A builder of laser cutting cells needs a cutting station for formed and bowed sheet panels. Today's flat-bed machines can't follow such panels, and arms on pedestals take up the floor where fixtures and trolleys must pass. The product is a six-axis arm that hangs from a gantry and carries a cutting head, with its stretch of gantry and its operator controls.

The panels lie on floor fixtures, with the cut as low as 1.0 m above the floor. They spring and bow, so the nozzle must follow the sheet by itself. Fine metal dust is everywhere. Controller, 3 kW laser source (fibre with QBH plug), gas and chiller stand apart; their lines arrive along the beam. Any arm motor must be changeable while the arm hangs.

One end of the beam bolts to the cell's existing column; the next station, a copy, joins at the other end. Cost matters, but so does uptime: a middle-priced product. The maker has a general machining, fabrication and assembly shop, and the usual outside moulders, foundries, forges, extruders, gear cutters, platers, wiring houses and stockists.

| Target | Value |
|---|---|
| Stations a year | 100 |
| Load on the tool face | 25 kg, centred up to 100 mm ahead of it |
| Tool face | ISO 9409-1-50-4-M6 |
| Reach, vertical axis to wrist centre, nozzle upright at 1.0 m | at least 1,550 mm |
| Swing about the vertical | at least 300° |
| Speed, main axes / wrist axes | at least 180 / 360°/s |
| Nozzle following | at least 15 mm, at 150 mm/s |
| Return to a taught point | ±0.05 mm |
| Arm without tool, for the site hoist | at most 250 kg |
| Teaching distance from the column | 6 m |
| Existing column's flange | beam axis 2,742 mm above floor; face 3,665 mm from the new column's centre; eight M16 at (±232, ±150) and (±150, ±232) |

**Design reasoning**

**1. What 25 kg does to each joint**

The load is 245 N. With 100 mm from the wrist's bending axis to the tool face, it loads that axis, and the forearm's roll, with 245 × 0.2 = 49 N m; the wrist's own 3 kg adds about 1. At full stretch it gives the elbow 263 N m and the shoulder 485 N m. I estimate the links at 25 kg 0.45 m out, 23 at 0.95, 17 at 1.4 and 3 at 1.78: another 610 N m. So the shoulder holds about 1,100 N m and the elbow about 380. Bolted drive joints must also survive an emergency stop, taken as five times the reducer's rating.

**2. Link lengths from the lowest cut**

Below the beam come two 20 mm plates and 2 mm of shims, so the arm hangs from 2,500 mm. The shoulder is 650 lower and 75 out. The links are 905 and 865, with a 120 offset. With the nozzle at 1.0 m the wrist is 618 mm below the shoulder, and reach is 75 + √(1,778² − 618²) = 1,742 mm. Links a tenth shorter give 1,551: no room for a misplaced fixture.

**3. A beam that is twisted more than bent**

The arm reaches across the beam. An I-beam 400 deep with 24 mm flanges has less than a hundredth of a box's torsional stiffness. A 400 × 400 × 10 box with its ends held turns 0.00005 rad under the shoulder's 2,700 N m peak, or 0.1 mm at 2 m. The column uses the same section.

**4. Forked shoulder and elbow, motors inside**

A one-sided arm would put the swing's 2,000 N m peak on one reducer's bearings as a tilting moment. A fork turns it into 2,000 / 0.317 = 6.3 kN at each side of the shoulder. The motor lies inside the upper arm's barrel; outside the fork it would add 185 mm to a turret already about 510 wide. A balancer loses because the motor holds the arm without one.

**5. Drives**

| Axis | Needs | Motor and reduction | Gives, rated / peak | Speed |
|---|---|---|---|---|
| J1 swing | acceleration | 2.5 kW, 138.5:1 | 980 / 2,000 N m | 205°/s |
| J2 shoulder | 1,100 N m | 2.5 kW, 145:1 | 1,380 / 2,700 | 205 |
| J3 elbow | 380 | 1.4 kW, 119:1 | 542 / 1,100 | 260 |
| J4 roll, J5 bend | 50 | 400 W, 67.5:1 | 56 / 140 | 415 |
| J6 tool turn | small, load on axis | 400 W, 40:1 | 33 / 60 | 880 |

J1 to J3 use cycloidal reducers with their own main bearings. J1's is hollow for cables. Every motor has a brake and an absolute encoder. Twenty-four M8 at 24 kN on a 206 circle hold 24 × 24 × 0.15 × 0.103 = 8.9 kN m at J2, against 6.9 in an emergency stop. At J3, M6 screws hold 3.5 against 2.8. J2's output side is weaker: friction holds 12 × 55 × 0.15 × 0.066 = 6.5 kN m at the carrier's M12 bolts and 12 × 24 × 0.15 × 0.122 = 5.3 at the end plate's M8 rim screws, so pins there carry the rest: 8 kN on the carrier's 10 mm pin and 7 on each of the rim's two 8 mm ones, under 200 MPa in shear.

**6. Keeping the wrist 100 mm long**

A J6 motor behind the tool face would add its 105 mm length: 245 × 0.305 = 75 N m, more than J5's rated 56. So it lies across the wrist fork and drives through a belt, a shaft on the J5 axis, mitre gears and a 50:1 strain wave gear. That gear comes last, so play upstream reaches the tool divided by 50. J4 and J5 use hypoid pairs, with shims setting each mesh.

**7. Two sets of lines, two routes**

The arm's wires run inside, away from dust. They twist along the axes of J1 and J4. At J2 and J3 a bracket leads them through a hollow trunnion, and a loose coil winds under the cover. The laser fibre can't follow: that coil tightens to a 44 mm radius. Fibre, gas, water and head cables hang outside in a slit conduit, 42 mm across, on hooks and a spring. The slit lets the fibre in with its plug on.

The pendant's spare cable hangs in five turns on a flanged drum, 180 mm across, on the column below the pendant. Laid beside the column, turns 410 across would reach 260 mm past the foot plate, where people could trip over them.

**8. Following the sheet**

Moving the whole arm for each ripple is slow. A ball-screw slide with 20 mm stroke and 4 mm lead moves only the head. Its 100 W motor gives about 400 N, against some 40 N of weight, and 200 mm/s needs 3,000 rpm.

**9. Stops, dust and motor changes**

- J1's cushioned 20 mm pin meets a lug in the base; urethane buffers stop J2 at both ends and J3 forwards. J3 backwards and J4 to J6 have software limits only.
- Covers sit on gaskets, and rotating joints run in lip seals.
- The J1 motor has 39 mm above it, just what its pinion needs to lift clear. A 14 mm pocket in the mounting plate gives room to tip it out through the base's rear window.
- J2 and J3 motors come out sideways through their drums, with the link in a sling.

**10. Making a hundred a year**

- *Base:* sand-cast iron. It stays still, so its weight costs no motor torque.
- *Turret, upper arm, elbow, forearm, wrist fork, domed covers:* sand-cast A356, 1.5° draft, 2.5 mm stock on machined faces. Die-casting tools wouldn't pay. In iron, at the same walls, the upper arm and its covers would add about 25 × 1.7 × 9.81 × 0.45 = 190 N m at the shoulder.
- *Wrist body, nose and seal cap:* machined 7075-T6.
- *Trunnions, pivots, shafts:* turned steel; seal tracks hardened and ground.
- *Spur gears:* hobbed 16MnCr5, case-hardened.
- *Flat covers, brackets, control box:* laser-cut sheet, folded where needed.
- *Gantry:* sawn box section and cut S235 plate, welded and painted.
- *Bought:* motors, reducers, hypoid, mitre and strain wave sets, bearings, seals, slide, head, pendant, cable holder.

**11. Assembly**

1. Weld and erect the gantry; level the mounting plate on six shim packs, bolt and dowel it.
2. Fit J1's reducer and motor to the base, then the turret.
3. Set the upper arm between the cheeks; add trunnion, motor, reducer and end plate.
4. Build the elbow with its J4 hub and bearing; fit it likewise, then the J4 drive.
5. Add forearm and wrist fork; shim the gears and tension the belt.
6. Draw in the harness, close the covers, fill the gear chambers.
7. Turn the arm over and hang it; fit slide, head, conduit, control box, cable holder and pendant.

**12. Check against the brief**

| Target | Verdict |
|---|---|
| 100 a year | the processes suit two stations a week; the shop's hours are still to be worked out |
| 25 kg | met on drive torque (tightest: 50 of 56 N m); hypoid tooth life to be tested |
| Tool face | met: four M6 on 50, 31.5 pilot, 6 mm dowel |
| Reach | met across the beam, 1,742 mm; missed along it, where the columns stand in the way |
| Swing | 340° at the joint, with the arm drawn in to pass the columns; with the conduit fitted, to be tested |
| Speeds | met as top speeds, 205 and 415°/s at the slowest axes; not shown, and so counted as missed, when lifting 25 kg at full stretch, where J2, the worst case, would need 1,100 × 3.58 / 0.8 = 4.9 kW, with the reducer 80% efficient, from a motor rated at 2.5. Even 180°/s takes 1,100 × 3.14 / 0.8 = 4.3 kW, which is 1,100 / 145 / 0.8 = 9.5 N m at 4,350 rpm. The motor's rated torque is 12 N m, but at 2,000 rpm |
| Following | met, 20 mm at 200 mm/s |
| ±0.05 mm | to be tested |
| Arm mass | met by estimate, 210 kg; to be weighed |
| Teaching distance | met, 7.9 m of free cable |
| Column flange | met: axis at 2,500 + 42 + 200 = 2,742 mm, face at 2,240 + 1,400 + 25 = 3,665, eight M16 holes as asked |
| Next station | missed as drawn: the beam stub past the column has no end plate for a copy's eight bolts, and needs one |
| Motor changes | provided for; to be tested on the first station |
| Dust | to be tested |
| Middle price | not costed |
| Uptime | not shown; the life of reducers, belt and harness must be worked out |

Trade-offs I accept:

- J2's motor runs at 4,954 of its 5,000 rpm at full speed.
- The conduit can't be wound up by J4 and J6 at once, and with the head fitted J3 and J5 reach their ends only in some poses.
- The internal harness is one piece, so a broken wire can mean drawing all of it.
- J6 turns when J5 moves, and the controller must correct for it.
- The elbow's buffer pad is renewed after an overrun at speed, if its stop holds (see below).

Open points, not yet settled in the model below; each holds up release:


- The fibre's bow at the head is about 100 mm in radius, to be agreed with the fibre's supplier. Bent too tightly, it can burn through at 3 kW, so the bow must be widened if it is under the radius allowed in motion.
- J2's motor: its maker's torque curve must show 9.5 N m at 4,350 rpm for the length of a lift, or J2 needs a stronger motor and a barrel with room for it. J3 to J5 need the same check.
- The stops: at 205°/s the 25 kg alone, 2.05 m out, brings ½ × 25 × 7.3² = 670 J to J1's pin. Its cushion is 3 mm thick, so the pin would take over 200 kN, about 700 MPa in shear, and fail. J1 needs a stronger stop with a longer stroke. J2's and J3's must be worked out likewise, and J3 backwards needs a stop or a safety-rated limit.
- Reach along the beam: is reach across it enough for the buyer? If not, the 3,665 mm to his column must be reconsidered with him, as the gantry's length hangs on it.

design.py (build123d, millimetres) builds the pieces and their assembly, and ends with product, the parts list, where each made piece names the folder of its shop programs. Its other words: bodies: what moves as one, the first standing still; joins: how the copies of a body hold; joints: a tree, each at 0 in the pose drawn; stops: copies that meet at the end of a range; couples: gears, screws, belts and cables; order: each copy with the way it comes from, and how far; show: about six seconds of the product at work; stands: false if it is held, hung or bolted down; mounted: what a wall, door or bench holds; part_of: the larger machine; yearly: how many are made in a year; spec: the ratings, loads, sizes and flows of such a product; drives: what moves each axis; tools: tool points with their payload; harnesses: wires and cables with their ends, holds and runs, cut to length. Part 1 of 5:

FILE: design.py
"""One station of a laser cutting cell: a 25 kg six-axis arm that hangs from a gantry, with its cutting head."""
import math
from collections import defaultdict, namedtuple
from contextlib import contextmanager
from functools import cache

from build123d import *


# ---------------------------------------------------------------- axes and pose
MOUNT_HEIGHT = 2500  # floor to the base's mounting face
SHOULDER_DROP, SHOULDER_OUT = 650, 75
UPPER_ARM, ELBOW_OFFSET, FOREARM, WRIST = 905, 120, 865, 100
ARM_RISE, FOREARM_DIP = 24, 75  # degrees from level; the flange's axis lies level

BASE = Pos(0, 0, MOUNT_HEIGHT)
TURRET = BASE * Pos(SHOULDER_OUT, 0, -SHOULDER_DROP)  # origin on J2
ARM = TURRET * Rot(0, -ARM_RISE, 0)  # x toward J3
ELBOW = ARM * Pos(UPPER_ARM, 0, 0) * Rot(0, ARM_RISE + FOREARM_DIP, 0)  # origin on J3, x along the forearm
ROLL = ELBOW * Pos(0, 0, -ELBOW_OFFSET)  # x is J4
HAND = ROLL * Pos(FOREARM, 0, 0) * Rot(0, -FOREARM_DIP, 0)  # y is J5, x is J6

STOCK = 2.5  # on cast faces that are machined
DRAFT = 1.5
WALL, COVER_WALL = 8, 5
GASKET, GASKET_SET = 1, 0.85  # as cut, and as squeezed
THICK_GASKET, THICK_GASKET_SET = 2, 1.7  # on the forearm, where the screws stand far apart
SLIP, WIDE_SLIP = 0.04, 0.12  # a pilot is this much under its bore: to 130 across, and over
PIN_SLIP, PIN_PRESS = 0.02, 0.02  # a diamond pin's head is this much under its hole, and its shank this much over
CUP_PRESS, PRESS, LIGHT_PRESS = 0.05, 0.03, 0.01  # a seat is this much under a drawn cup, or under a bearing that sits against a shoulder
SHIM = 0.5  # chosen at assembly, from 0.2 to 0.8
PITCH = {3: 0.5, 4: 0.7, 5: 0.8, 6: 1, 8: 1.25, 10: 1.5, 12: 1.75, 16: 2}
TAP_DRILL = {3: 2.5, 4: 3.3, 5: 4.2, 6: 5, 8: 6.8, 10: 8.5, 12: 10.2, 16: 14}
CLEAR = {3: 3.4, 4: 4.5, 5: 5.5, 6: 6.6, 8: 9, 10: 11, 12: 13.5, 16: 18}
WASHERS = {5: (10, 1), 8: (16, 1.6), 10: (20, 2), 12: (24, 2.5)}  # outside and thickness, as ISO 7089
SEAL_LEADS = {40: 1.5, 50: 1.75, 115: 2.75}  # DIN 3760: what the cone that opens a lip takes off the shaft's radius; it is twice as long
LOW = (Align.CENTER, Align.CENTER, Align.MIN)


# ---------------------------------------------------------------- planes, patterns and outlines
def looking(way, x=0, y=0, z=0):
    """The work plane through a point that looks along "+x", "-y" and so on."""
    normal = [int(way[0] + "1") * (way[1] == axis) for axis in "xyz"]
    return Plane((x, y, z), x_dir=(0, normal[0], 0) if normal[0] else (1, 0, 0), z_dir=normal)


def moved_to(plane, u, v):
    return Plane(plane.from_local_coords((u, v, 0)), plane.x_dir, plane.z_dir)


def polar(r, angle, u=0, v=0):
    return u + r * math.cos(math.radians(angle)), v + r * math.sin(math.radians(angle))


def bolt_circle(d, count, start=None):
    return [polar(d / 2, (180 / count if start is None else start) + k * 360 / count) for k in range(count)]


def corners(w, h, u=0, v=0):
    return [(u + a * w / 2, v + b * h / 2) for a, b in ((1, -1), (1, 1), (-1, 1), (-1, -1))]


def flipped(points):
    """The same points or circles, seen from the other side."""
    return [(p[0], -p[1], *p[2:]) for p in points][::-1]


def oblong(w, h, r, u=0, v=0):
    return [(*p, r) for p in corners(w - 2 * r, h - 2 * r, u, v)]


def inset(circles, by):
    return [(u, v, r - by) for u, v, r in circles]


def round_rim(circles, by, *spots):
    """Points that lie a little inside an outline: (which circle, angle) each."""
    return [polar(circles[k][2] - by, angle, *circles[k][:2]) for k, angle in spots]


def hull(circles):
    """The outline of arcs and tangents round circles (u, v, r), which are listed anticlockwise."""
    if len(circles) == 1:
        return Wire.make_circle(circles[0][2], Plane((*circles[0][:2], 0)))
    pairs = list(zip(circles, [*circles[1:], circles[0]]))
    leave = [math.degrees(math.atan2(b[1] - a[1], b[0] - a[0]) - math.acos((a[2] - b[2]) / math.dist(a[:2], b[:2]))) for a, b in pairs]
    edges = []
    for k, (a, b) in enumerate(pairs):
        turn = (leave[k] - leave[k - 1]) % 360
        arc = [polar(a[2], leave[k - 1] + turn * t, *a[:2]) for t in (0, 0.5, 1)]
        edges += [Edge.make_three_point_arc(*arc), Edge.make_line(arc[2], polar(b[2], leave[k], *b[:2]))]
    return Wire(edges)


def slab(plane, circles, low, high):
    return Solid.extrude(plane.offset(low) * Face(hull(circles)), plane.z_dir * (high - low))


def rod(plane, d, low, high, u=0, v=0):
    return slab(plane, [(u, v, d / 2)], low, high)


def drafted(plane, circles, high, angle=DRAFT):
    top = inset(circles, high * math.tan(math.radians(angle)))
    return Solid.make_loft([plane * hull(circles), plane.offset(high) * hull(top)], ruled=True)


def spun(points):
    """A solid of revolution about z through points (r, z)."""
    return Solid.revolve(Face(Wire.make_polygon([(r, 0, z) for r, z in points])), 360, Axis.Z)


def flowing(plane, stations, count=14):
    """A smooth body through stations (height over the plane, circles), lofted at even steps so that it never bulges."""
    rows = [[h, *(n for c in circles for n in c)] for h, circles in stations]
    steps = [math.hypot(b[0] - a[0], max(abs(q - p) for p, q in zip(a[1:], b[1:]))) for a, b in zip(rows, rows[1:])]
    rates = [[(q - p) / s for p, q in zip(a, b)] for a, b, s in zip(rows, rows[1:], steps)]
    slopes = [rates[0], *([2 * p * q / (p + q) if p * q > 0 else 0 for p, q in zip(a, b)] for a, b in zip(rates, rates[1:])), rates[-1]]
    sections = []
    for i in range(count):
        s, k = i * sum(steps) / (count - 1), 0
        while k < len(steps) - 1 and s > steps[k]:
            s, k = s - steps[k], k + 1
        t = s / steps[k]
        row = [(1 + 2 * t) * (1 - t) ** 2 * a + t * t * (3 - 2 * t) * b + steps[k] * t * (1 - t) * ((1 - t) * p - t * q)
               for a, b, p, q in zip(rows[k], rows[k + 1], slopes[k], slopes[k + 1])]
        sections.append(plane.offset(row[0]) * hull([row[j:j + 3] for j in range(1, len(row), 3)]))
    return Solid.make_loft(sections)


# ---------------------------------------------------------------- machined features
# Each lies on a work plane that looks out of the metal. "above" is how far over the plane the cut begins.
Facing = namedtuple("Facing", "name plane circles above", defaults=[12])
Pocket = namedtuple("Pocket", "name plane circles depth above", defaults=[0])
Bore = namedtuple("Bore", "name plane d depth lead above", defaults=[0, 0])  # lead: the chamfer of a seat
Spigot = namedtuple("Spigot", "name plane d outer depth lead", defaults=[0])
Groove = namedtuple("Groove", "name plane d width bore")  # in a bore, up from the plane
BackFace = namedtuple("BackFace", "name plane circles width cutter")  # the far side of a wall, faced by a disc cutter through its opening; up from the plane
Side = namedtuple("Side", "name plane track depth")  # a deep wall, left by the rim of a face mill that runs along the track
SIDE_CUTTER = 50
Slot = namedtuple("Slot", "name plane ends width depth above", defaults=[0])  # one pass of an end mill of its width
Holes = namedtuple("Holes", "name plane points d depth kind above", defaults=["drill", 0])  # drill, ream, flat, tap or "tap through"


def hole_tool(cut):
    r, top = cut.d / 2, cut.above + 0.5
    if cut.kind == "tap":
        core, floor = TAP_DRILL[cut.d] / 2, -cut.depth - 3 * PITCH[cut.d]
        return spun([(0, top), (r, top), (r, -cut.depth), (core, -cut.depth), (core, floor), (0, floor - core * math.tan(math.radians(20)))])
    point = r * math.tan(math.radians(20)) * (cut.kind in ("drill", "ream"))
    return spun([(0, top), (r, top), (r, -cut.depth), (0, -cut.depth - point)])


def removed(cut):
    """The metal that a feature takes away."""
    if isinstance(cut, Facing):
        return [slab(cut.plane, cut.circles, 0, cut.above)]
    if isinstance(cut, Pocket):
        return [slab(cut.plane, cut.circles, -cut.depth, cut.above)]
    if isinstance(cut, Slot):
        return [slab(cut.plane, [(*at, cut.width / 2) for at in cut.ends], -cut.depth, cut.above)]
    if isinstance(cut, Side):
        return [slab(cut.plane, [(*at, SIDE_CUTTER) for at in cut.track[-2:]], -cut.depth, 1)]
    if isinstance(cut, Holes):
        return [moved_to(cut.plane, *p) * hole_tool(cut) for p in cut.points]
    if isinstance(cut, Groove):
        return [rod(cut.plane, cut.d, 0, cut.width)]
    if isinstance(cut, BackFace):
        return [slab(cut.plane, cut.circles, 0, cut.width)]
    r = cut.d / 2
    if isinstance(cut, Spigot):
        mouth = [(r, -cut.lead), (r - cut.lead, 0)] if cut.lead else [(r, 0)]
        return [cut.plane * spun([(cut.outer / 2, 0), (cut.outer / 2, -cut.depth), (r, -cut.depth), *mouth])]
    mouth = [(r, -cut.lead), (r + cut.lead, 0)] if cut.lead else [(r, cut.above)]
    return [cut.plane * spun([(0, mouth[-1][1]), (0, -cut.depth), (r, -cut.depth), *mouth])]


def machine(cuts):
    """Cuts the features into the part that is being built."""
    if cuts:
        add([tool for cut in cuts for tool in removed(cut)], mode=Mode.SUBTRACT)


# Steps (diameter, up to z), from z = start; grooves (diameter, from z, width).
# Tracks (diameter, end) are the steps that a seal's lip runs on: induction hardened to 55 HRC and plunge ground. end: -1 or 1 where a cone leads into the lip.
# Seats are the diameters of such a piece that fit others: they are ground with its track.
Turned = namedtuple("Turned", "start outside inside edge grooves tracks seats", defaults=[(), 0.5, (), (), ()])


def contour(start, steps, edge, side, tracks=(), ground=(), stock=0):
    """Points (r, z) along a row of diameters, every outer corner chamfered. side: 1 for a shaft, -1 for a bore. stock: left on the diameters that are ground."""
    points = []
    for k, (d, end) in enumerate(steps):
        low, r, over = steps[k - 1][1] if k else start, d / 2, stock * (d in ground)
        for z, out in ((low, -1), (end, 1)):
            outer = d > 0 and (not 0 <= k + out < len(steps) or side * (d - steps[k + out][0]) > 2 * edge)
            cut, slope = (SEAL_LEADS[d], 2) if (d, out) in tracks else (edge * outer, 1)
            points += [(r + side * over, z - out * slope * (cut + over)), (r - side * cut, z)][::out] if cut else [(r + side * over, z)]
    return list(dict.fromkeys(points))


def half_section(shape):
    inside = shape.inside or [(0, shape.outside[-1][1])]
    with BuildSketch(Plane.XZ) as section:
        Polygon(*contour(shape.start, shape.outside, shape.edge, 1, shape.tracks), *contour(shape.start, inside, shape.edge, -1)[::-1], align=None)
        for d, low, width in shape.grooves:
            with Locations((d / 2, low)):
                Rectangle(d, width, align=Align.MIN, mode=Mode.SUBTRACT)
    return section.sketch


def turned(shape, cuts=()):
    with BuildPart() as piece:
        revolve(half_section(shape), Axis.Z)
        machine(cuts)
    return piece.part


def flat_piece(circles, thickness, *holes, window=None, cuts=()):
    """A plate on z = 0 with rows of cut holes (d, points)."""
    with BuildPart() as plate:
        with BuildSketch():
            add(Face(hull(circles)))
            if window:
                add(Face(hull(window)), mode=Mode.SUBTRACT)
            for d, points in holes:
                with Locations(*points):
                    Circle(d / 2, mode=Mode.SUBTRACT)
        extrude(amount=thickness, dir=(0, 0, 1))
        machine(cuts)
    return plate.part


def casting(outside, room, cuts):
    with BuildPart() as piece:
        add(outside)
        add(room, mode=Mode.SUBTRACT)
        machine(cuts)
    return piece.part


# ---------------------------------------------------------------- drives: sizes of the bought units
Servo = namedtuple("Servo", "square flange pilot circle screw length shaft reach seat key end volts watts torque amps top grams")
SERVO_130 = Servo(130, 12, 110, 145, 8, 185, 19, 33, 23, 6, 6, 400, 2500, 12, 12, 5000, 10500)  # J1 and J2
SERVO_100 = Servo(100, 12, 95, 115, 8, 140, 19, 33, 23, 6, 6, 400, 1400, 5.7, 7, 6000, 5200)  # J3
SERVO_60 = Servo(60, 7, 50, 70, 5, 105, 9, 20.5, 13.5, 3, 4, 400, 400, 1.27, 1.6, 6000, 1500)  # J4, J5 and J6
SERVO_40 = Servo(40, 5, 30, 46, 3, 84, 8, 20, 14, 0, 0, 200, 100, 0.32, 0.9, 6000, 550)  # head slide

Reducer = namedtuple("Reducer", "flange body width circle screw carrier output bolt bore outlet ratio rated grams")
J1_REDUCER = Reducer(250, 199, 70, 232, 10, 176, 150, 12, 62, (0, 50), 36.75, 980, 19500)
J2_REDUCER = Reducer(222, 186, 70, 206, 8, 160, 132, 12, 42, (30, 0), 145, 1380, 13900)
J3_REDUCER = Reducer(162, 134, 65, 149, 6, 118, 94, 10, 42, (30, 0), 119, 565, 6300)
REDUCER_FLANGE, REDUCER_BOLTS, CASE_SCREWS, REDUCER_PILOT = 20, 12, 24, 124
# The J2 and J3 cases are bolted for 5 times their rated torque: at 24 and 13 kN a screw, friction holds 8900 and 3500 N m. Dowels back up case, carrier and end plate.
# A pilot centres each case and carrier, and a diamond pin clocks it. Of two dowels that place a piece, the second is a diamond pin.
CARRIER_DOWEL, RIM_DOWEL, DOWEL_DEPTH = 10, 8, 12
RECESS, OUTPUT_WEB, MOTOR_WEB = 3, 16, 12  # depth of a pilot; the webs that a carrier and a motor are bolted to
GEAR_WEB, GEAR_ROOM = 40, 24  # from the J1 reducer's seat to its motor's face, and to its chamber's floor
J1_MODULE, J1_PINION, J1_WHEEL = 1.5, 26, 98
J1_CENTRES = J1_MODULE * (J1_PINION + J1_WHEEL) / 2
SLEEVE_D, CARRIER_BORE, SLEEVE_SCREWS = 50, 54, bolt_circle(66, 4)
O_RING_ROOM = 1.5  # for a cord of 2
GREASE_WAY, OUTLET_RING = 8, 14  # new grease drives the old through the reducer, and out by a way through its carrier
TRUNNION_WALL, TRUNNION_PILOT, TRUNNION_SCREWS = 12, 84, bolt_circle(104, 6)
PLATE_RIM = 38  # an end plate is this much wider than its reducer
BARREL_WALL, LOOP_ASIDE = 27, 9  # a barrel's wall on the cable side; the arm that leads the harness's loop is screwed to it, beside the axis
LOOP_SCREWS = [(56, LOOP_ASIDE + v) for v in (-7, 7)]
J2_LOOP_AT, J3_LOOP_AT = 260, 275  # where that arm stands on its link, degrees
LINK_GAP = 3  # between a link and the fork that it turns in
WRIST_MODULE, WRIST_PINION, WRIST_WHEEL = 1, 20, 30
WRIST_MOTOR_AT = (-15, -20)  # from the hypoid pinion's axis
GEARCASE_MIDDLE = (-13.75, -20)
GEARCASE = oblong(64.5, 80, 4, *GEARCASE_MIDDLE)
GEARCASE_SCREWS = corners(55.5, 71, *GEARCASE_MIDDLE)
GEARCASE_DOWELS = [(-28, 15), (0, -55)]  # they set the spur pair's centres
HYPOID_RATIO, WAVE_RATIO = 45, 50  # the last stages of J4 and J5, and of J6
BELT_PITCH, BELT_TEETH, BELT_WIDTH, MOTOR_PULLEY, WRIST_PULLEY = 3, 245, 9, 40, 32  # HTD 3M
MOTOR_PULLEY_R, WRIST_PULLEY_R = (teeth * BELT_PITCH / math.tau for teeth in (MOTOR_PULLEY, WRIST_PULLEY))
BELT_RUN = BELT_PITCH * (BELT_TEETH - (MOTOR_PULLEY + WRIST_PULLEY) / 2) / 2
BELT_CENTRES = BELT_RUN - (MOTOR_PULLEY_R - WRIST_PULLEY_R) ** 2 / (2 * BELT_RUN)


def drum_screws(reducer):
    return bolt_circle(reducer.flange + 22, 12)


def drum_dowels(reducer):
    return bolt_circle(reducer.flange + 22, 2, 0)


def case_screws(reducer):
    return bolt_circle(reducer.circle, REDUCER_BOLTS if reducer is J1_REDUCER else CASE_SCREWS)


def case_dowels(reducer):
    """It is as thick as the screws, and passes through the motor plate from the link into the case."""
    return bolt_circle(reducer.circle, 1, 180)


def carrier_dowels(reducer):
    return bolt_circle(reducer.output - 36, 1, 135)


def plate_screws(reducer):
    """They keep a motor and its plate in the barrel while the reducer is off."""
    return bolt_circle(reducer.circle, 3, 0)


def drum_cuts(rim, reducer, depth):
    """The bore of a fork's drive side, and the bolt circle of its end plate."""
    return [Bore("drum", rim, reducer.flange + 6, depth + 1, 1), Holes("end plate screws", rim, drum_screws(reducer), 8, 20, "tap"),
            Holes("end plate dowels", rim, drum_dowels(reducer), RIM_DOWEL, DOWEL_DEPTH + 1, "ream")]


def trunnion_cuts(seat):
    """The seat of the hollow trunnion on a fork's cable side."""
    return [Bore("trunnion seat", seat, 126, 0, above=STOCK + 1),
            Bore("trunnion pilot", seat, TRUNNION_PILOT, TRUNNION_WALL + 1, 0.5),
            Holes("trunnion screws", seat, TRUNNION_SCREWS, 6, TRUNNION_WALL + 1, "tap through")]


def loop_seat(near, angle):
    """The inside of a barrel's wall, with x toward the loop arm's screws."""
    return Plane(near.offset(-BARREL_WALL).location * Rot(0, 0, angle) * Rot(180, 0, 0))


def barrel_cuts(near, far, reducer, way, loop_at):
    """The two ends of a barrel that turns in a fork: bearing and seal at one, motor plate and reducer at the other."""
    return [Bore("bearing and seal seat", near, 100, 22, 1),
            Bore("cable way", near.offset(-22), 94, 6),
            Holes("loop arm screws", loop_seat(near, loop_at), LOOP_SCREWS, 5, 12, "tap"),
            Bore("motor plate pilot", far, reducer.flange, RECESS, 0.5),
            Bore("motor way", far.offset(-RECESS), way, 26),
            Holes("reducer screws", far.offset(-RECESS), case_screws(reducer), reducer.screw, 17, "tap"),
            Holes("reducer dowels", far.offset(-RECESS), case_dowels(reducer), reducer.screw, DOWEL_DEPTH + 1, "ream"),
            Holes("motor plate screws", far.offset(-RECESS), plate_screws(reducer), 5, 14, "tap")]


SIDE = looking("-y")  # side views are drawn on it as (x, z); its heights run toward -y
END = looking("+x")  # cross sections are drawn on it as (y, z)


def side_body(stations, wall=0, count=14):
    """A smooth body through side views (y, circles)."""
    return flowing(SIDE, [(-y, inset(circles, wall)) for y, circles in stations], count)


def side_rod(d, y0, y1, x=0, z=0):
    return rod(SIDE, d, -y1, -y0, x, z)


def block(x0, x1, y0, y1, z0, z1):
    return Solid.make_box(x1 - x0, y1 - y0, z1 - z0, Plane((x0, y0, z0)))


# ---------------------------------------------------------------- base
# Real castings have R 3 fillets in the inside corners that are sharp here
BASE_SQUARE, BASE_FLANGE, BASE_HEIGHT, BASE_RADIUS = 343, 22, 329, 160
BASE_BOLTS, BASE_DOWELS = corners(292, 292), [(112, -152), (-112, 152)]
BASE_FRONT = oblong(171, 184, 26, 85.5)  # the motor's bay
BASE_BACK = oblong(128, 240, 16, -104)
BASE_TOP, BASE_RIM = looking("+z"), looking("-z", z=-BASE_HEIGHT)
J1_OUTPUT = -BASE_HEIGHT - 2 - RECESS
J1_SEAT = J1_OUTPUT + J1_REDUCER.width
J1_PAD = J1_SEAT + GEAR_WEB
REDUCER_SEAT, MOTOR_PAD = looking("-z", z=J1_SEAT), looking("+z", J1_CENTRES, 0, J1_PAD)
BOX_SEAT = looking("-x", -160, 0, -176)
BOX_OUTLINE, BOX_DEPTH, BOX_SCREWS = oblong(212, 252, 16), 72, corners(188, 228)
BASE_PLUG = looking("+y", 0, 156.2, J1_SEAT + 12)
BASE_POST = looking("+z", -62, 0, J1_PAD)  # the harness post's pad
POST_SCREWS = [(0, -10), (0, 10)]
BASE_EARTH, EARTH_DEPTH = moved_to(BASE_POST, -17, 0), 7
J1_STOP, STOP_PIN, STOP_PIN_DEPTH = (131, 0), 20, 36  # a cushioned pin in the turret meets a lug in the base's rim just past each limit
J1_LUG = [(-133, -5, 3), (-133, 5, 3), (-155, 10, 3), (-155, -10, 3)]
BASE_CUTS = [Facing("mounting face", BASE_TOP, oblong(380, 380, 10)),
             Facing("rim", BASE_RIM, oblong(380, 380, 10)),
             Bore("reducer way", BASE_RIM, J1_REDUCER.flange + 4, BASE_HEIGHT + J1_SEAT - REDUCER_FLANGE),
             Bore("reducer seat", REDUCER_SEAT.offset(REDUCER_FLANGE), J1_REDUCER.flange, REDUCER_FLANGE, 1),
             Bore("wheel chamber", REDUCER_SEAT, 156, GEAR_ROOM),
             Bore("pinion way", moved_to(REDUCER_SEAT, J1_CENTRES, 0), 47, GEAR_WEB + STOCK + 1),
             Bore("sleeve seal seat", REDUCER_SEAT.offset(-GEAR_ROOM), 65, 8, 0.5),
             Bore("sleeve way", REDUCER_SEAT.offset(-GEAR_ROOM - 8), SLEEVE_D + 2, 12),
             Holes("reducer screws", REDUCER_SEAT, case_screws(J1_REDUCER), J1_REDUCER.screw, 18, "tap"),
             Pocket("motor pad", MOTOR_PAD, oblong(134.5, 134.5, 25.5), 0, STOCK + 1),
             Bore("motor pilot", MOTOR_PAD, SERVO_130.pilot, 4, 0.5),
             Holes("motor screws", MOTOR_PAD, bolt_circle(SERVO_130.circle, 4), SERVO_130.screw, 19.5, "tap"),
             Holes("base bolts", BASE_TOP, BASE_BOLTS, CLEAR[16], BASE_FLANGE + 1),
             Holes("dowels", BASE_TOP, BASE_DOWELS, 12, 15, "ream"),
             Pocket("harness post pad", BASE_POST, oblong(56, 60, 25.5), 0, STOCK + 1),
             Holes("harness post screws", BASE_POST, POST_SCREWS, 5, 10, "tap"),
             Holes("earth stud", BASE_EARTH, [(0, 0)], 5, EARTH_DEPTH + 1, "tap"),
             Side("connector box seat", BASE_RIM, [(BOX_SEAT.origin.X - SIDE_CUTTER, v) for v in (-175, 175)], 285),
             Holes("connector box screws", BOX_SEAT, BOX_SCREWS, 6, 10, "tap"),
             Holes("grease plug", BASE_PLUG, [(0, 0)], 10, 11, "tap"),
             Holes("grease way", BASE_PLUG, [(0, 0)], GREASE_WAY, 82)]


def base_outside():
    under = looking("-z", z=-BASE_FLANGE)
    with BuildPart() as body:
        extrude(looking("-z", z=STOCK) * Face(hull(oblong(BASE_SQUARE, BASE_SQUARE, 22))), BASE_FLANGE + STOCK, taper=1)
        for outline in ([(0, 0, BASE_RADIUS)], BASE_FRONT, BASE_BACK):
            extrude(under * Face(hull(outline)), BASE_HEIGHT - BASE_FLANGE + STOCK, taper=1)
        fillet([e for e in body.edges() if e.length > 250 and -200 < e.center().Z < -150 and 80 < abs(e.center().Y) < 125
                and abs(math.hypot(e.center().X, e.center().Y) - BASE_RADIUS + 3) < 2], 20)
        for side in (1, -1):  # the two notches at the rim
            add(drafted(looking("+z", 168, side * 90, -BASE_HEIGHT - 4), oblong(56, 76, 10), 36), mode=Mode.SUBTRACT)
    return body.part


def base_room():
    floor = looking("+z", z=J1_PAD + STOCK)
    with BuildPart() as room:
        for outline in ([(0, 0, BASE_RADIUS - 10.5)], inset(BASE_FRONT, 10.5), oblong(100, 218, 12, -95)):
            extrude(floor * Face(hull(outline)), 10 - J1_PAD, taper=-1)
        add([slab(BASE_RIM, outline, -42, 10) for outline in ([(0, 0, 146)], oblong(100, 210, 12, -95))])
        add(rod(BASE_RIM, J1_REDUCER.flange - 2 * STOCK, STOCK - BASE_HEIGHT - J1_SEAT, 10))
        add(slab(BASE_RIM, J1_LUG, -43, 11), mode=Mode.SUBTRACT)
        add(tube(184, 280, J1_SEAT + 28, J1_PAD + 5) - block(15, 200, -74, 74, -300, 0))  # the floor is thinner beside the two pads
        add(slab(BOX_SEAT, oblong(150, 144, 20, 0, 33), -22, 9))  # the window for the cables, and for changing the J1 motor
        add(rod(Plane.XY, 148, J1_SEAT - 5, J1_SEAT + GEAR_ROOM - STOCK))
    return room.part


def make_base():
    return casting(base_outside(), base_room(), BASE_CUTS)


BOX_BACK, BOX_RIM = looking("+z", z=BOX_DEPTH), looking("-z")
BOX_FLOOR = looking("-z", z=BOX_DEPTH - 8)
SOCKETS = [(-42, 42), (42, 42)]  # power and signal, size 16B housings
SOCKET_SCREWS = corners(32, 103)
BOARD_SIZE, BOARD_THICKNESS, BOARD_CORNER, BOARD_SCREWS = (110, 64), 1.6, 3, corners(100, 54)
THIN_LID, THICK_LID = 3, 6  # the flat covers
BATTERY_WINDOW, BATTERY_LID, BATTERY_LID_SCREWS = moved_to(BOX_BACK, 0, -68), oblong(140, 94, 8), corners(126, 80)  # the cells come out with the lid
BOX_CUTS = [Facing("rim", BOX_RIM, inset(BOX_OUTLINE, -10)),
            Facing("socket face", BOX_BACK, inset(BOX_OUTLINE, -10)),
            *[Pocket("socket window", BOX_BACK, oblong(35, 86, 6.5, *at), 9) for at in SOCKETS],
            *[Holes("socket screws", moved_to(BOX_BACK, *at), SOCKET_SCREWS, 4, 9, "tap through") for at in SOCKETS],
            Holes("screws", BOX_BACK, BOX_SCREWS, 7, BOX_DEPTH + 1),
            Pocket("battery window", BATTERY_WINDOW, oblong(116, 70, 6.5), 9),
            Holes("battery lid screws", BATTERY_WINDOW, BATTERY_LID_SCREWS, 4, 9, "tap through")]
BATTERY_LID_CUTS = [Holes("screws", looking("+z", z=THICK_LID), BATTERY_LID_SCREWS, CLEAR[4], THICK_LID + 1),
                    Holes("board pillars", looking("+z", z=THICK_LID), BOARD_SCREWS, 3, THICK_LID + 0.5, "tap through")]


def connector_box_outside():
    with BuildPart() as body:
        extrude(Plane.XY.offset(-STOCK) * Face(hull(BOX_OUTLINE)), BOX_DEPTH + 2 * STOCK, taper=DRAFT)
        fillet(body.faces().sort_by(Axis.Z)[-1].edges(), 5)
    return body.part


def connector_box_room():
    with BuildPart() as room:
        extrude(Plane.XY.offset(-STOCK - 1) * Face(hull(inset(BOX_OUTLINE, COVER_WALL))), BOX_FLOOR.origin.Z + STOCK + 1, taper=DRAFT)
        fillet(room.faces().sort_by(Axis.Z)[-1].edges(), 3)
        add([drafted(looking("+z", u * 1.02, v * 1.02, -5), [(0, 0, 10)], BOX_DEPTH + 5, -DRAFT) for u, v in BOX_SCREWS], mode=Mode.SUBTRACT)
    return room.part


def make_connector_box():
    return casting(connector_box_outside(), connector_box_room(), BOX_CUTS)


def make_battery_lid():
    return flat_piece(BATTERY_LID, THICK_LID, cuts=BATTERY_LID_CUTS)


def make_battery_gasket():
    return flat_piece(BATTERY_LID, GASKET, (CLEAR[4], BATTERY_LID_SCREWS), window=oblong(118, 72, 7.5))


# ---------------------------------------------------------------- turret
CHEEK_FACE, CHEEK_INSIDE, DRUM_INSIDE, DRUM_FACE = -215, -178, 115, 200  # along J2
CHEEK_WALL, BRIDGE, BRIDGE_EDGE, BRIDGE_SLOPE, COLLAR_RADIUS = 14, 175, 32, 50, 158
CHEEK = [(0, 0, 130), (12, 200, 48), (-100, 200, 50), (-138, 128, 52)]
TURRET_VIEWS = [(CHEEK_FACE - STOCK, CHEEK),
                (-178, [(0, 0, 133), (22, 228, 46), (-125, 230, 48), (-150, 150, 54)]),
                (-120, [(0, 0, 135), (40, 255, 40), (-152, 258, 42), (-164, 176, 55)]),
                (-60, [(0, 0, 137), (50, 260, 40), (-175, 262, 41), (-175, 188, 56)]),
                (0, [(0, 0, 139), (53, 262, 41), (-180, 264, 41), (-178, 189, 57)]),
                (60, [(0, 0, 138), (50, 260, 40), (-175, 262, 41), (-175, 188, 56)]),
                (120, [(0, 0, 136), (35, 250, 42), (-150, 252, 44), (-155, 178, 55)]),
                (165, [(0, 0, 135), (18, 200, 50), (-100, 205, 50), (-115, 145, 55)]),
                (DRUM_FACE + STOCK, [(0, 0, 133), (10, 110, 55), (-48, 108, 55), (-72, 76, 58)])]
TURRET_TOP = looking("+z", -SHOULDER_OUT, 0, SHOULDER_DROP + J1_OUTPUT + RECESS)
TURRET_CEILING = looking("-z", -SHOULDER_OUT, 0, SHOULDER_DROP + J1_OUTPUT - OUTPUT_WEB)
BRIDGE_SEAT, BRIDGE_COVER, BRIDGE_SCREWS = looking("-z", -SHOULDER_OUT, 0, BRIDGE + 2), [(0, 0, 105)], bolt_circle(196, 6)
SLOPE = Plane((BRIDGE_EDGE, 0, BRIDGE), (0, 1, 0), (math.sin(math.radians(BRIDGE_SLOPE)), 0, -math.cos(math.radians(BRIDGE_SLOPE))))
BUFFER_SEATS, BUFFER_SCREWS = [moved_to(SLOPE, -92, 52), looking("-z", -203, 34, BRIDGE)], [(0, -14), (0, 14)]
CHEEK_RIM, DRUM_RIM = looking("-y", y=CHEEK_FACE), looking("+y", y=DRUM_FACE)
CHEEK_SCREWS, CHEEK_NOTCHES = (round_rim(CHEEK, by, (0, 18), (0, -62), (0, -130), (1, 50), (2, 110), (3, 200)) for by in (11, -6))
TRUNNION_SEAT = looking("-y", y=CHEEK_INSIDE - TRUNNION_WALL)
CHEEK_TIE, CHEEK_EARTH = moved_to(TRUNNION_SEAT, -85, 108), looking("-y", -122, CHEEK_INSIDE - CHEEK_WALL, 40)
LUG_HEIGHT = 279
LUG, LUG_HOLES = oblong(150, 28, 12, -SHOULDER_OUT, LUG_HEIGHT), [(-SHOULDER_OUT + u, LUG_HEIGHT) for u in (-60, 60)]
EYE_SEATS = [looking("-z", 0, y, -130) for y in (-197, 135)]
CHEEK_FRONT, LUG_END = looking("+x", 128, -194, 0), looking("+x", 1, -186, LUG_HEIGHT)
TURRET_CUTS = [*[Facing("eye bolt seat", seat, oblong(120, 150, 10)) for seat in EYE_SEATS],
               Facing("top", TURRET_TOP, [(0, 0, 175)]),
               Facing("cheek rim", CHEEK_RIM, oblong(420, 500, 10, -40, 80)),
               Facing("drum rim", DRUM_RIM, oblong(330, 380, 10, 0, 20)),
               Bore("carrier pilot", TURRET_TOP, J1_REDUCER.carrier, RECESS, 0.5),
               Bore("sleeve pilot", TURRET_TOP.offset(-RECESS), CARRIER_BORE, OUTPUT_WEB + 4, 0.5),
               Holes("carrier bolts", TURRET_TOP.offset(-RECESS), bolt_circle(J1_REDUCER.output, REDUCER_BOLTS), CLEAR[12], OUTPUT_WEB + 3),
               Holes("carrier dowels", TURRET_TOP.offset(-RECESS), carrier_dowels(J1_REDUCER), CARRIER_DOWEL, CARRIER_DOWEL + 1, "ream"),
               Holes("sleeve screws", TURRET_TOP.offset(-RECESS), SLEEVE_SCREWS, 5, OUTPUT_WEB + 3, "tap through"),
               Holes("outlet O-ring recess", TURRET_TOP.offset(-RECESS), [J1_REDUCER.outlet], OUTLET_RING + 4, O_RING_ROOM, "flat"),
               Holes("grease outlet", TURRET_TOP.offset(-RECESS), [J1_REDUCER.outlet], 10, OUTPUT_WEB + 3, "tap through"),
               Bore("bolt seat", TURRET_CEILING, 176, 0, above=STOCK + 1),
               Bore("bridge cover seat", BRIDGE_SEAT, 211, 0, above=3),
               Holes("bridge cover screws", BRIDGE_SEAT, BRIDGE_SCREWS, 5, 13, "tap through"),
               *trunnion_cuts(TRUNNION_SEAT),
               Bore("tie mount seat", CHEEK_TIE, 30, 0, above=3),
               Holes("tie mount screw", CHEEK_TIE, [(0, 0)], 4, 7.5, "tap"),
               *drum_cuts(DRUM_RIM, J2_REDUCER, DRUM_FACE - DRUM_INSIDE),
               Holes("cover screws", CHEEK_RIM, CHEEK_SCREWS, 6, 14, "tap"),
               Holes("equipment holes", CHEEK_RIM, LUG_HOLES, 10, 16, "tap"),
               Side("equipment pad", CHEEK_RIM, [(CHEEK_FRONT.origin.X + SIDE_CUTTER, v) for v in (-60, 60)], 42),
               Holes("equipment pad holes", CHEEK_FRONT, [(0, -18), (0, 18)], 8, 10, "tap"),
               Holes("equipment pad holes", LUG_END, [(0, 0)], 10, 14, "tap"),
               *[Holes("eye bolt", seat, [(0, 0)], 10, 19, "tap") for seat in EYE_SEATS],
               *[Holes("buffer screws", seat, BUFFER_SCREWS, 5, 8, "tap") for seat in BUFFER_SEATS],
               Holes("stop pin", TURRET_TOP, [J1_STOP], STOP_PIN, STOP_PIN_DEPTH + 2, "ream"),
               Holes("earth stud", CHEEK_EARTH, [(0, 0)], 5, EARTH_DEPTH + 1, "tap")]


def turret_gap(grow=0):
    """The room between the cheeks, in which the upper arm swings."""
    near, far = CHEEK_INSIDE, DRUM_INSIDE
    arch = inset([(far - 8, -500, 8), (far - 8, -8, 8), (near + 42, -42, 42), (near + 8, -500, 8)], -grow)
    level = looking("+x", BRIDGE_EDGE, 0, BRIDGE)
    return [slab(level, arch, -400, 300), slab(Plane(level.origin, (0, 1, 0), SLOPE.y_dir), arch, -100, 300)]


@cache
def turret_block():
    top = TURRET_TOP.origin.Z + STOCK
    with BuildPart() as body:
        add(side_body(TURRET_VIEWS))
        with BuildSketch(Plane((-SHOULDER_OUT, 0, 0), (0, 1, 0), (1, 0, 0))):  # the collar under the base
            with BuildLine():
                Polyline((COLLAR_RADIUS, top - 40), (COLLAR_RADIUS, top), (0, top), (0, top - 80), (COLLAR_RADIUS - 40, top - 80))
                RadiusArc((COLLAR_RADIUS, top - 40), (COLLAR_RADIUS - 40, top - 80), 40)
            make_face()
        revolve(axis=Axis((-SHOULDER_OUT, 0, 0), (0, 0, 1)))
        add(drafted(CHEEK_RIM.offset(STOCK - 100), inset(LUG, -2), 100, 1.2))
    return body.part


def turret_outside():
    return turret_block().cut(*turret_gap())


def turret_room():
    ceiling = TURRET_CEILING.origin.Z - STOCK
    with BuildPart() as room:
        add(side_body([(CHEEK_FACE - 6, CHEEK), *TURRET_VIEWS[1:-1], (182, [(0, 0, 130), (13, 152, 50), (-76, 154, 50), (-94, 110, 54)])], 11))
        add(TURRET_TOP * spun([(0, -50), (132, -50), (146, -34), (146, -19), (141, -14), (108, -14), (98, -24), (0, -24)]))  # inside the collar
        for tool in (*turret_gap(CHEEK_WALL), side_rod(268, 100, 220), rod(TURRET_TOP, 42, -STOP_PIN_DEPTH, 0, *J1_STOP)):
            add(tool, mode=Mode.SUBTRACT)
        add([side_rod(21, -230, -180, *p) for p in CHEEK_SCREWS], mode=Mode.SUBTRACT)
        add([side_rod(36, -230, -180, 0, -120), slab(SIDE, [(121, -20, 15), (121, 20, 15)], 180, 230)], mode=Mode.SUBTRACT)
        add(rod(Plane.XY, 181, BRIDGE - 5, ceiling, -SHOULDER_OUT))
        add(side_rod(84 - 2 * STOCK, -200, CHEEK_INSIDE + 5))
        add(side_rod(J2_REDUCER.flange + 1, DRUM_INSIDE - 5, DRUM_FACE + 6))
    return room.part


def make_turret():
    return casting(turret_outside(), turret_room(), TURRET_CUTS)


# ---------------------------------------------------------------- domed covers
COVER_GRIP = 12  # metal under a cover screw's head


def cover_room(views, rim, screws):
    """The hollow of a cover, less a boss round each screw."""
    with BuildPart() as room:
        add(side_body(views, count=10))
        add([drafted(moved_to(rim, *p).offset(-6), [(0, 0, 10)], 80, -2) for p in screws], mode=Mode.SUBTRACT)
    return room.part


def cover_cuts(rim, screws, mouths, high):
    return [Facing("rim", Plane(rim.origin, rim.x_dir, -rim.z_dir), oblong(2400, 900, 10)),
            *[Pocket("screw notch", rim.offset(COVER_GRIP), [(*screw, 6.5), (*mouth, 6.5)], 0, high) for screw, mouth in zip(screws, mouths)],
            Holes("screws", rim.offset(COVER_GRIP), screws, CLEAR[6], COVER_GRIP + 3)]


def gasket(circles, screws, width=8):
    with BuildPart() as sheet:
        with BuildSketch():
            add(Face(hull(inset(circles, 0.5))))
            add(Face(hull(inset(circles, width))), mode=Mode.SUBTRACT)
            with Locations(*screws):
                Circle(8.5)
                Circle(3.5, mode=Mode.SUBTRACT)
        extrude(amount=GASKET, dir=(0, 0, 1))
    return sheet.part


CHEEK_CROWN = looking("-y", y=-284)
CHEEK_FLAT = [(0, 0, 73), (38, 128, 19), (-62, 112, 38), (-98, 80, 36)]
CHEEK_WAIST = [(0, 0, 113), (24, 168, 38), (-98, 163, 47), (-124, 120, 48)]
CHEEK_PLUGS = [(-70, 94), (28, 80)]
CHEEK_COVER_CUTS = [*cover_cuts(CHEEK_RIM, CHEEK_SCREWS, CHEEK_NOTCHES, 36), Holes("plugs", CHEEK_CROWN, CHEEK_PLUGS, 10, 9, "tap through")]


def cheek_cover_outside():
    return side_body([(CHEEK_FACE + STOCK, CHEEK), (-228, inset(CHEEK, 3.5)), (-258, CHEEK_WAIST), (CHEEK_CROWN.origin.Y, CHEEK_FLAT)])


def cheek_cover_room():
    views = [(CHEEK_FACE + 4, inset(CHEEK, 6)), (-226, inset(CHEEK, 9)), (-254, inset(CHEEK_WAIST, 5)), (CHEEK_CROWN.origin.Y + 7, inset(CHEEK_FLAT, 1))]
    return cover_room(views, CHEEK_RIM, CHEEK_SCREWS)


def make_cheek_cover():
    return casting(cheek_cover_outside(), cheek_cover_room(), CHEEK_COVER_CUTS)


def make_cheek_gasket():
    return gasket(CHEEK, CHEEK_SCREWS)


def make_box_gasket():
    return gasket(BOX_OUTLINE, BOX_SCREWS)


# ---------------------------------------------------------------- upper arm
BARREL_D, BARREL_NEAR, BARREL_FAR = 236, CHEEK_INSIDE + LINK_GAP, DRUM_INSIDE - LINK_GAP
BAND_D, BAND_FROM, BAND_BLEND = 248, 58, 14  # the barrel steps up toward the reducer
ARM_ROWS = [(20, -138, 104, -110, 95, 40),  # x, from y to y, from z to z, corner radius
            (110, -138, 105, -115, 72, 42),
            (260, -136, 108, -108, 52, 44),
            (410, -134, 136, -100, 50, 44),
            (560, -135, 170, -90, 58, 36),
            (700, -136, 184, -76, 68, 22)]
PRONG, CROTCH = 92, 565  # half the gap of the fork at the elbow, and where it ends
PEAR = [(UPPER_ARM, 0, 120), (690, 0, 84)]
PEAR_RIM, FAR_RIM = looking("-y", y=-140), looking("+y", y=190)
PEAR_FLOOR = looking("-y", UPPER_ARM, -PRONG - TRUNNION_WALL)
PEAR_SCREWS, PEAR_NOTCHES = (round_rim(PEAR, by, (0, -92), (0, -30), (0, 35), (0, 92), (1, 105), (1, -105)) for by in (9, -6))
NEAR_END, FAR_END = looking("-y", y=BARREL_NEAR), looking("+y", y=BARREL_FAR)
HATCH_TILT = 3
HATCH_SEAT = Plane(Pos(200, -15, -107.5) * Rot(0, -HATCH_TILT, 0) * Rot(180, 0, 0))
HATCH, HATCH_WINDOW, HATCH_SCREWS = oblong(226, 146, 14), oblong(186, 106, 14), [*corners(206, 126), (0, 63), (0, -63)]
PEAR_TIE = moved_to(PEAR_FLOOR, -165, -50)
ARM_TIE = looking("-z", 250, -40, 34)
ARM_SIDE = looking("-y", 170, -137, 22)
ARM_HOLES = [(HATCH_SEAT, [(-124, -10), (-124, 10)]), (ARM_SIDE, [(0, 0)])]  # for the user's equipment
J3_BACK, J3_FORWARD = 131, 172  # the elbow's range, from a forearm that lies along the upper arm
STOP_SEAT, STOP_SCREWS = looking("-y", 164, -76, -62), [(-10, -2), (10, -2)]  # on the elbow
STOP_BACK, STOP_FRONT, BUFFER_PAD = -15, 10, 9  # the buffer block's two ends on its seat, and the urethane before it
STRIKER = Plane(Pos(UPPER_ARM, 0, 0) * Rot(0, -J3_FORWARD - 1, 0) * looking("+x", STOP_SEAT.origin.X, -PRONG, STOP_SEAT.origin.Z + STOP_FRONT + BUFFER_PAD).location)
STRIKER_SECTION, STRIKER_WIDTH = [(-1, 0), (12, 0), (12, 12), (-1, 40)], 50  # the lug inside the near prong that the buffer meets 1 degree past the limit
SCALLOP_R, SCALLOP_FROM, SCALLOP_FULL, SCALLOP_TO = 102, 190, 235, 450  # along the forearm, as it lies 2 degrees past its backward limit
SCALLOP_AXIS = Pos(UPPER_ARM, 0, 0) * Rot(0, J3_BACK + 2, 0) * looking("+x", z=-ELBOW_OFFSET).location
UPPER_ARM_CUTS = [Facing("near end", NEAR_END, [(0, 0, 135)]),
                  Facing("far end", FAR_END, [(0, 0, 131)]),
                  Facing("near cover rim", PEAR_RIM, inset(PEAR, -12)),
                  Facing("far cover rim", FAR_RIM, inset(PEAR, -12)),
                  *barrel_cuts(NEAR_END, FAR_END, J2_REDUCER, 180, J2_LOOP_AT),
                  *trunnion_cuts(PEAR_FLOOR),
                  *drum_cuts(moved_to(FAR_RIM, UPPER_ARM, 0), J3_REDUCER, FAR_RIM.origin.Y - PRONG),
                  *[Holes("cover screws", rim, PEAR_SCREWS, 6, 14, "tap") for rim in (PEAR_RIM, FAR_RIM)],
                  Side("hatch seat", PEAR_RIM, [tuple(HATCH_SEAT.from_local_coords((u, 0, SIDE_CUTTER + off)))[::2] for u, off in ((0, 15), (-114, 0), (114, 0))], 225),
                  Holes("hatch screws", HATCH_SEAT, HATCH_SCREWS, 5, 9, "tap"),
                  *[Holes("equipment holes", face, points, 6, 9, "tap", 2) for face, points in ARM_HOLES],
                  Bore("tie mount seat", PEAR_TIE, 30, 0, above=STOCK + 1),
                  *[Holes("tie mount screw", seat, [(0, 0)], 4, 7.5, "tap") for seat in (PEAR_TIE, ARM_TIE)]]


def arm_beam(rows, wall=0):
    lean = math.tan(math.radians(DRAFT))

    def section(y0, y1, z0, z1, r):
        low, high = z0 + r, z1 - r
        return [(y1 - r + lean * low, low, r), (y1 - r, 0, r), (y1 - r - lean * high, high, r),
                (y0 + r + lean * high, high, r), (y0 + r, 0, r), (y0 + r - lean * low, low, r)]

    return flowing(END, [(row[0], inset(section(*row[1:]), wall)) for row in rows], 10)


def fork_gap(grow=0):
    """The room between the prongs, in which the elbow turns."""
    return slab(Plane.XY, inset(oblong(600, 2 * PRONG, 36, CROTCH + 300), -grow), -150, 150)


def scallop(grow=0):
    """Under crotch and prongs, so that the forearm can roll when it is folded right back."""
    r = SCALLOP_R + grow
    return SCALLOP_AXIS * spun([(0, SCALLOP_FROM), (PRONG - 4 + grow, SCALLOP_FROM), (r, SCALLOP_FULL), (r, SCALLOP_TO), (0, SCALLOP_TO)])


def elbow_way():
    """The gap as the core forms it, round the striker."""
    with BuildPart() as gap:
        add([fork_gap(), scallop()])
        with BuildSketch(STRIKER):
            Polygon(*STRIKER_SECTION, align=None)
        extrude(amount=STRIKER_WIDTH / 2, both=True, mode=Mode.SUBTRACT)
    return gap.part


@cache
def upper_arm_block():
    with BuildPart() as body:
        add(arm_beam(ARM_ROWS))
        add([side_rod(BARREL_D, BARREL_NEAR - STOCK, BARREL_FAR + STOCK), slab(SIDE, PEAR, -FAR_RIM.origin.Y - STOCK, STOCK - PEAR_RIM.origin.Y)])
        with BuildSketch() as band:
            Polygon((0, BAND_FROM - BAND_BLEND), (BARREL_D / 2 - 1, BAND_FROM - BAND_BLEND), (BAND_D / 2, BAND_FROM), (BAND_D / 2, BARREL_FAR + STOCK), (0, BARREL_FAR + STOCK), align=None)
            fillet(band.vertices().sort_by_distance((BAND_D / 2, BAND_FROM, 0))[0], 20)
        revolve(axis=Axis.Y)
    return body.part


def upper_arm_outside():
    return upper_arm_block().cut(elbow_way())


def upper_arm_room():
    with BuildPart() as room:
        add(side_rod(BARREL_D - 2 * WALL, BARREL_NEAR + 12, BARREL_FAR))
        fillet(room.edges().filter_by(GeomType.CIRCLE), 6)
        add([arm_beam(ARM_ROWS, WALL), slab(SIDE, inset(PEAR, WALL), -FAR_RIM.origin.Y - 20, 20 - PEAR_RIM.origin.Y)])
        add([fork_gap(TRUNNION_WALL + 1.8), scallop(WALL),
             side_rod(134, BARREL_NEAR, BARREL_NEAR + BARREL_WALL),  # bearing boss
             side_rod(BARREL_D - 6, BARREL_FAR - 28, BARREL_FAR + 1),  # flange for the reducer
             side_rod(BARREL_D - 6, FAR_RIM.origin.Y - 28, 220, UPPER_ARM),  # flange for the end plate
             side_rod(J3_REDUCER.flange + 6 + 2 * WALL, PRONG, 220, UPPER_ARM),  # the drum is a closed tube, which keeps dust out of the prong
             *[side_rod(18, -170, -100, *p) for p in PEAR_SCREWS],
             *[side_rod(18, 160, 220, *p) for p in flipped(PEAR_SCREWS[4:])],
             slab(HATCH_SEAT, inset(HATCH, -6), -15, 5),
             *[slab(face, [(*at, 8) for at in points], -15, 5) for face, points in ARM_HOLES],
             rod(ARM_TIE, 32, -20, 0)], mode=Mode.SUBTRACT)
        add([slab(HATCH_SEAT, HATCH_WINDOW, -20, 10),
             side_rod(94 - 2 * STOCK, BARREL_NEAR - 20, 0),
             side_rod(180 - 2 * STOCK, 1, BARREL_FAR + 20),
             side_rod(TRUNNION_PILOT - 2 * STOCK, -110, 0, UPPER_ARM),
             side_rod(J3_REDUCER.flange + 1, -20, FAR_RIM.origin.Y + 20, UPPER_ARM)])
    return room.part


def make_upper_arm():
    return casting(upper_arm_outside(), upper_arm_room(), UPPER_ARM_CUTS)


PEAR_CROWN, PEAR_FLAT = looking("-y", y=-173), [(UPPER_ARM, 0, 99), (692, 0, 56)]
PEAR_PLUG = (958, 40)
RIGGER_SEAT = Plane(Pos(UPPER_ARM, PEAR_CROWN.origin.Y, 0) * Rot(0, ARM_RISE, 0) * Pos(-10, 0, 80) * Rot(90, 0, 0))
RIGGER_SCREWS = [(-8, 0), (8, 0)]
PEAR_PADS, PAD_SPREAD = (3, -68), 6  # degrees round J3: two sunk pads for the user's equipment
PAD_HOLES, PAD_BOSSES = (round_rim(PEAR, 9, *[(0, at + k * PAD_SPREAD) for at in PEAR_PADS for k in places]) for places in ((-1, 1), (-1, 0, 1)))


def pad_notch(at):
    return [(*polar(PEAR[0][2] - by, at + k * PAD_SPREAD, UPPER_ARM), 6.5) for by, k in ((9, 1), (9, -1), (-6, -1), (-6, 1))]


ARM_COVER_CUTS = [*cover_cuts(PEAR_RIM, PEAR_SCREWS, PEAR_NOTCHES, 22),
                  *[Pocket("equipment pad", PEAR_RIM.offset(COVER_GRIP), pad_notch(at), 0, 22) for at in PEAR_PADS],
                  Bore("end plate relief", looking("+y", UPPER_ARM, PEAR_RIM.origin.Y), J3_REDUCER.flange + PLATE_RIM + 5, 22),
                  Holes("equipment holes", PEAR_RIM.offset(COVER_GRIP), PAD_HOLES, 5, 7.5, "tap"),
                  Holes("plug", PEAR_CROWN, [PEAR_PLUG], 10, 8, "tap through"),
                  Holes("outrigger screws", RIGGER_SEAT, RIGGER_SCREWS, 5, 8, "tap through")]

def arm_cover_outside():
    return side_body([(PEAR_RIM.origin.Y + STOCK, PEAR), (-153, inset(PEAR, 1.5)), (-165, inset(PEAR, 9)), (PEAR_CROWN.origin.Y, PEAR_FLAT)], count=16)


def arm_cover_room():
    views = [(PEAR_RIM.origin.Y + 4, inset(PEAR, 6)), (-151, inset(PEAR, 7)), (-161, inset(PEAR, 14)), (PEAR_CROWN.origin.Y + 6, inset(PEAR_FLAT, 2))]
    return cover_room(views, PEAR_RIM, PEAR_SCREWS + PAD_BOSSES)


def make_arm_cover():
    return casting(arm_cover_outside(), arm_cover_room(), ARM_COVER_CUTS)


def make_arm_gasket():
    return gasket(PEAR, PEAR_SCREWS)


# ---------------------------------------------------------------- elbow
ELBOW_HALF = PRONG - LINK_GAP
ELBOW_NEAR, ELBOW_FAR = looking("-y", y=-ELBOW_HALF), looking("+y", y=ELBOW_HALF)
ELBOW_MIDDLE = [(0, 0, 123.5), (-12, -128, 70), (88, -140, 58), (114, 96, 27)]  # barrel, cable bay, J4 chamber, J4 motor's bay
ELBOW_VIEWS = [(y, inset(ELBOW_MIDDLE, by)) for y, by in ((0, 0), (20, 0.5), (54, 1.6), (68, 5), (74, 16))]
NECK_D, NECK_FACE = 175, looking("+x", 190, 0, -ELBOW_OFFSET)
J4_BEARING = (80, 165, 22)
J4_INNER_SCREWS, J4_OUTER_SCREWS = bolt_circle(97, 10), bolt_circle(148, 10)
J4_CHAMBER, J4_CHAMBER_D = 124, 130
J4_SEAL, J4_SEAL_SEAT, HUB_SEAL = (115, 135, 12), 13, (40, 52, 7)  # they shut the grease in, before the bearing and at the back
J4_SHOULDER = NECK_FACE.offset(-J4_BEARING[2] - J4_SEAL_SEAT)
J4_FLOOR = NECK_FACE.offset(-J4_CHAMBER)
J4_DRIVE = Plane((78, -27, 85 - ELBOW_OFFSET), (-1, 0, 0), (0, 0, 1))  # on the hypoid pinion's axis, which passes beside J4
J4_PAD, J4_PILOT = J4_DRIVE.offset(1), 35
FRONT_SEAT, FRONT_LID, FRONT_SCREWS = looking("+z", 68, 0, 112), oblong(130, 124, 8, 2), corners(100, 114, -5)
FRONT_WINDOW = oblong(108, 97, 8, 7.5, -3.8)
PORT_SEAT, PORT_COVER, PORT_SCREWS = looking("-x", -86, 0, -ELBOW_OFFSET - 14), [(0, 0, 46.5)], bolt_circle(80, 4)
STOP_SHOULDER = 12  # the buffer block bears against it, so that its screws take no shear
NECK_BLEND = [(136, 72), (146, 47), (160, 36), (184, 32)]  # x, and how far the blend's arc stands off J4 toward the motor's bay
ELBOW_INSIDE, ELBOW_TIE_ANGLE, ELBOW_DATUM = ELBOW_HALF - BARREL_WALL, 125, -121.3
ELBOW_TIE = moved_to(looking("+y", y=-ELBOW_INSIDE), *polar(58, ELBOW_TIE_ANGLE))
NECK_PLUGS = [looking("-z", 144, 0, -ELBOW_OFFSET - 86), looking("+y", 78, 81.5, -ELBOW_OFFSET)]  # grease in and out
ELBOW_CUTS = [Facing("near end", ELBOW_NEAR, [(0, 0, 135)]),
              Facing("far end", ELBOW_FAR, [(0, 0, 135)]),
              Side("datum flat", ELBOW_NEAR, [(ELBOW_DATUM - SIDE_CUTTER, v) for v in (-60, 60)], 160),
              Facing("neck", NECK_FACE, [(0, 0, 110)]),
              Bore("port seat", PORT_SEAT, 95, 0, above=18),
              Holes("port screws", PORT_SEAT, PORT_SCREWS, 5, 9, "tap"),
              *barrel_cuts(ELBOW_NEAR, ELBOW_FAR, J3_REDUCER, 126, J3_LOOP_AT),
              Bore("J4 bearing seat", NECK_FACE, J4_BEARING[1] + WIDE_SLIP, J4_BEARING[2], 0.5),
              Bore("output seal seat", J4_SHOULDER.offset(J4_SEAL_SEAT), J4_SEAL[1], J4_SEAL_SEAT, 1),
              Bore("ring gear chamber", J4_SHOULDER, J4_CHAMBER_D, J4_CHAMBER - J4_BEARING[2] - J4_SEAL_SEAT),
              Bore("hub seal seat", J4_FLOOR, HUB_SEAL[1], HUB_SEAL[2] + 1, 1),
              Bore("hub way", J4_FLOOR.offset(-HUB_SEAL[2] - 1), 43, 5),
              Holes("J4 bearing screws", NECK_FACE.offset(-J4_BEARING[2]), J4_OUTER_SCREWS, 5, 10, "tap"),
              Pocket("lid seat", FRONT_SEAT, oblong(150, 125, 8.5, 11.5), 0, 14),
              Holes("lid screws", FRONT_SEAT, FRONT_SCREWS, 4, 8, "tap"),
              Holes("equipment hole", looking("+z", 20, -80, 119), [(0, 0)], 5, 9, "tap", 1),
              Pocket("J4 drive pad", J4_PAD, oblong(73, 89, 16.5, *GEARCASE_MIDDLE), 0, STOCK + 1),
              Bore("J4 drive pilot", J4_PAD, J4_PILOT, 40, 1),
              Holes("J4 drive screws", J4_PAD, GEARCASE_SCREWS, 4, 8.5, "tap"),
              Pocket("buffer seat", STOP_SEAT, oblong(60, 38, 6.5, -4, STOP_BACK + 19), 0, STOP_SHOULDER + 1),
              Holes("buffer screws", STOP_SEAT, STOP_SCREWS, 5, 11, "tap"),
              Holes("tie mount screw", ELBOW_TIE, [(0, 0)], 4, 7.5, "tap"),
              *[Holes("grease plug seat", seat, [(0, 0)], 18, 0, "flat", 7) for seat in NECK_PLUGS],
              *[Holes("grease plug", seat, [(0, 0)], 10, 21, "tap through") for seat in NECK_PLUGS]]


@cache
def elbow_outside():
    with BuildPart() as body:
        add(side_body(ELBOW_VIEWS, count=10))
        mirror(about=Plane.XZ)
        with BuildSketch(Plane((0, 0, -ELBOW_OFFSET), (1, 0, 0), (0, 1, 0))) as neck:
            Polygon((30, 0), (NECK_FACE.origin.X + STOCK, 0), (NECK_FACE.origin.X + STOCK, NECK_D / 2), (75, NECK_D / 2), (30, 55), align=None)
            fillet(neck.vertices().sort_by_distance((75, NECK_D / 2, 0))[0], 60)
        revolve(axis=Axis(NECK_FACE.origin, (1, 0, 0)))
        add([*(drafted(end.offset(STOCK - 40), [(0, 0, 121)], 40) for end in (ELBOW_NEAR, ELBOW_FAR)),
             rod(PORT_SEAT, 93, -50, STOCK),
             drafted(STOP_SEAT.offset(-66), oblong(56, 42, 10, -6, 1), 66 + STOCK),
             drafted(STOP_SEAT.offset(-10), oblong(44, 44, 4, -2, STOP_BACK + STOCK - 22), 10 + STOP_SHOULDER)])
        add(flowing(moved_to(END, 0, -ELBOW_OFFSET), [(x, [(0, 0, 76), (0, off, 54)]) for x, off in NECK_BLEND], 10))
    return body.part


def elbow_room():
    with BuildPart() as room:
        add(slab(SIDE, inset(ELBOW_MIDDLE, WALL + 1), -ELBOW_INSIDE, ELBOW_INSIDE))
        fillet(room.edges().filter_by(Plane.XZ), 8)
        add([rod(NECK_FACE, 152, -J4_CHAMBER - 12, 0),  # the ring gear's chamber
             slab(J4_PAD, oblong(82, 130, 8, -19, -30), -54, STOCK),
             slab(FRONT_SEAT, inset(FRONT_LID, -6), -13, 5),
             rod(PORT_SEAT, 109, -16, 30)], mode=Mode.SUBTRACT)
        add([side_rod(94 - 2 * STOCK, -ELBOW_HALF - 20, 0),
             side_rod(126 - 2 * STOCK, 58, ELBOW_HALF + 20),
             slab(FRONT_SEAT, FRONT_WINDOW, -20, 20),
             rod(PORT_SEAT, 64, -30, 20),
             rod(NECK_FACE, J4_CHAMBER_D - 2 * STOCK, STOCK - J4_CHAMBER, 0),
             rod(NECK_FACE, 160, STOCK - J4_BEARING[2], 20),
             rod(J4_FLOOR, 38, -20, 10)])
    return room.part


def make_elbow():
    return casting(elbow_outside(), elbow_room(), ELBOW_CUTS)


ELBOW_LID_CUTS = [Holes("screws", looking("+z", z=THICK_LID), FRONT_SCREWS, CLEAR[4], THICK_LID + 1)]


def make_elbow_lid():
    return flat_piece(FRONT_LID, THICK_LID, cuts=ELBOW_LID_CUTS)


def make_elbow_gasket():
    return flat_piece(FRONT_LID, GASKET, (CLEAR[4], FRONT_SCREWS), window=oblong(116, 104, 12, 3))


BUFFER_BLOCK, STOP_RECESS = 12, 5.5  # the block passes the prong's cast face at 4
BUFFER_BLOCK_CUTS = [Holes("screw recesses", looking("+z", z=BUFFER_BLOCK), STOP_SCREWS, 9.5, STOP_RECESS, "flat"),
                     Holes("screws", looking("+z", z=BUFFER_BLOCK), STOP_SCREWS, CLEAR[5], BUFFER_BLOCK + 0.5)]


def make_buffer_block():
    with BuildPart() as stop:
        with Locations((0, (STOP_FRONT + STOP_BACK) / 2, 0)):
            Box(36, STOP_FRONT - STOP_BACK, BUFFER_BLOCK, align=LOW)
        machine(BUFFER_BLOCK_CUTS)
    return stop.part
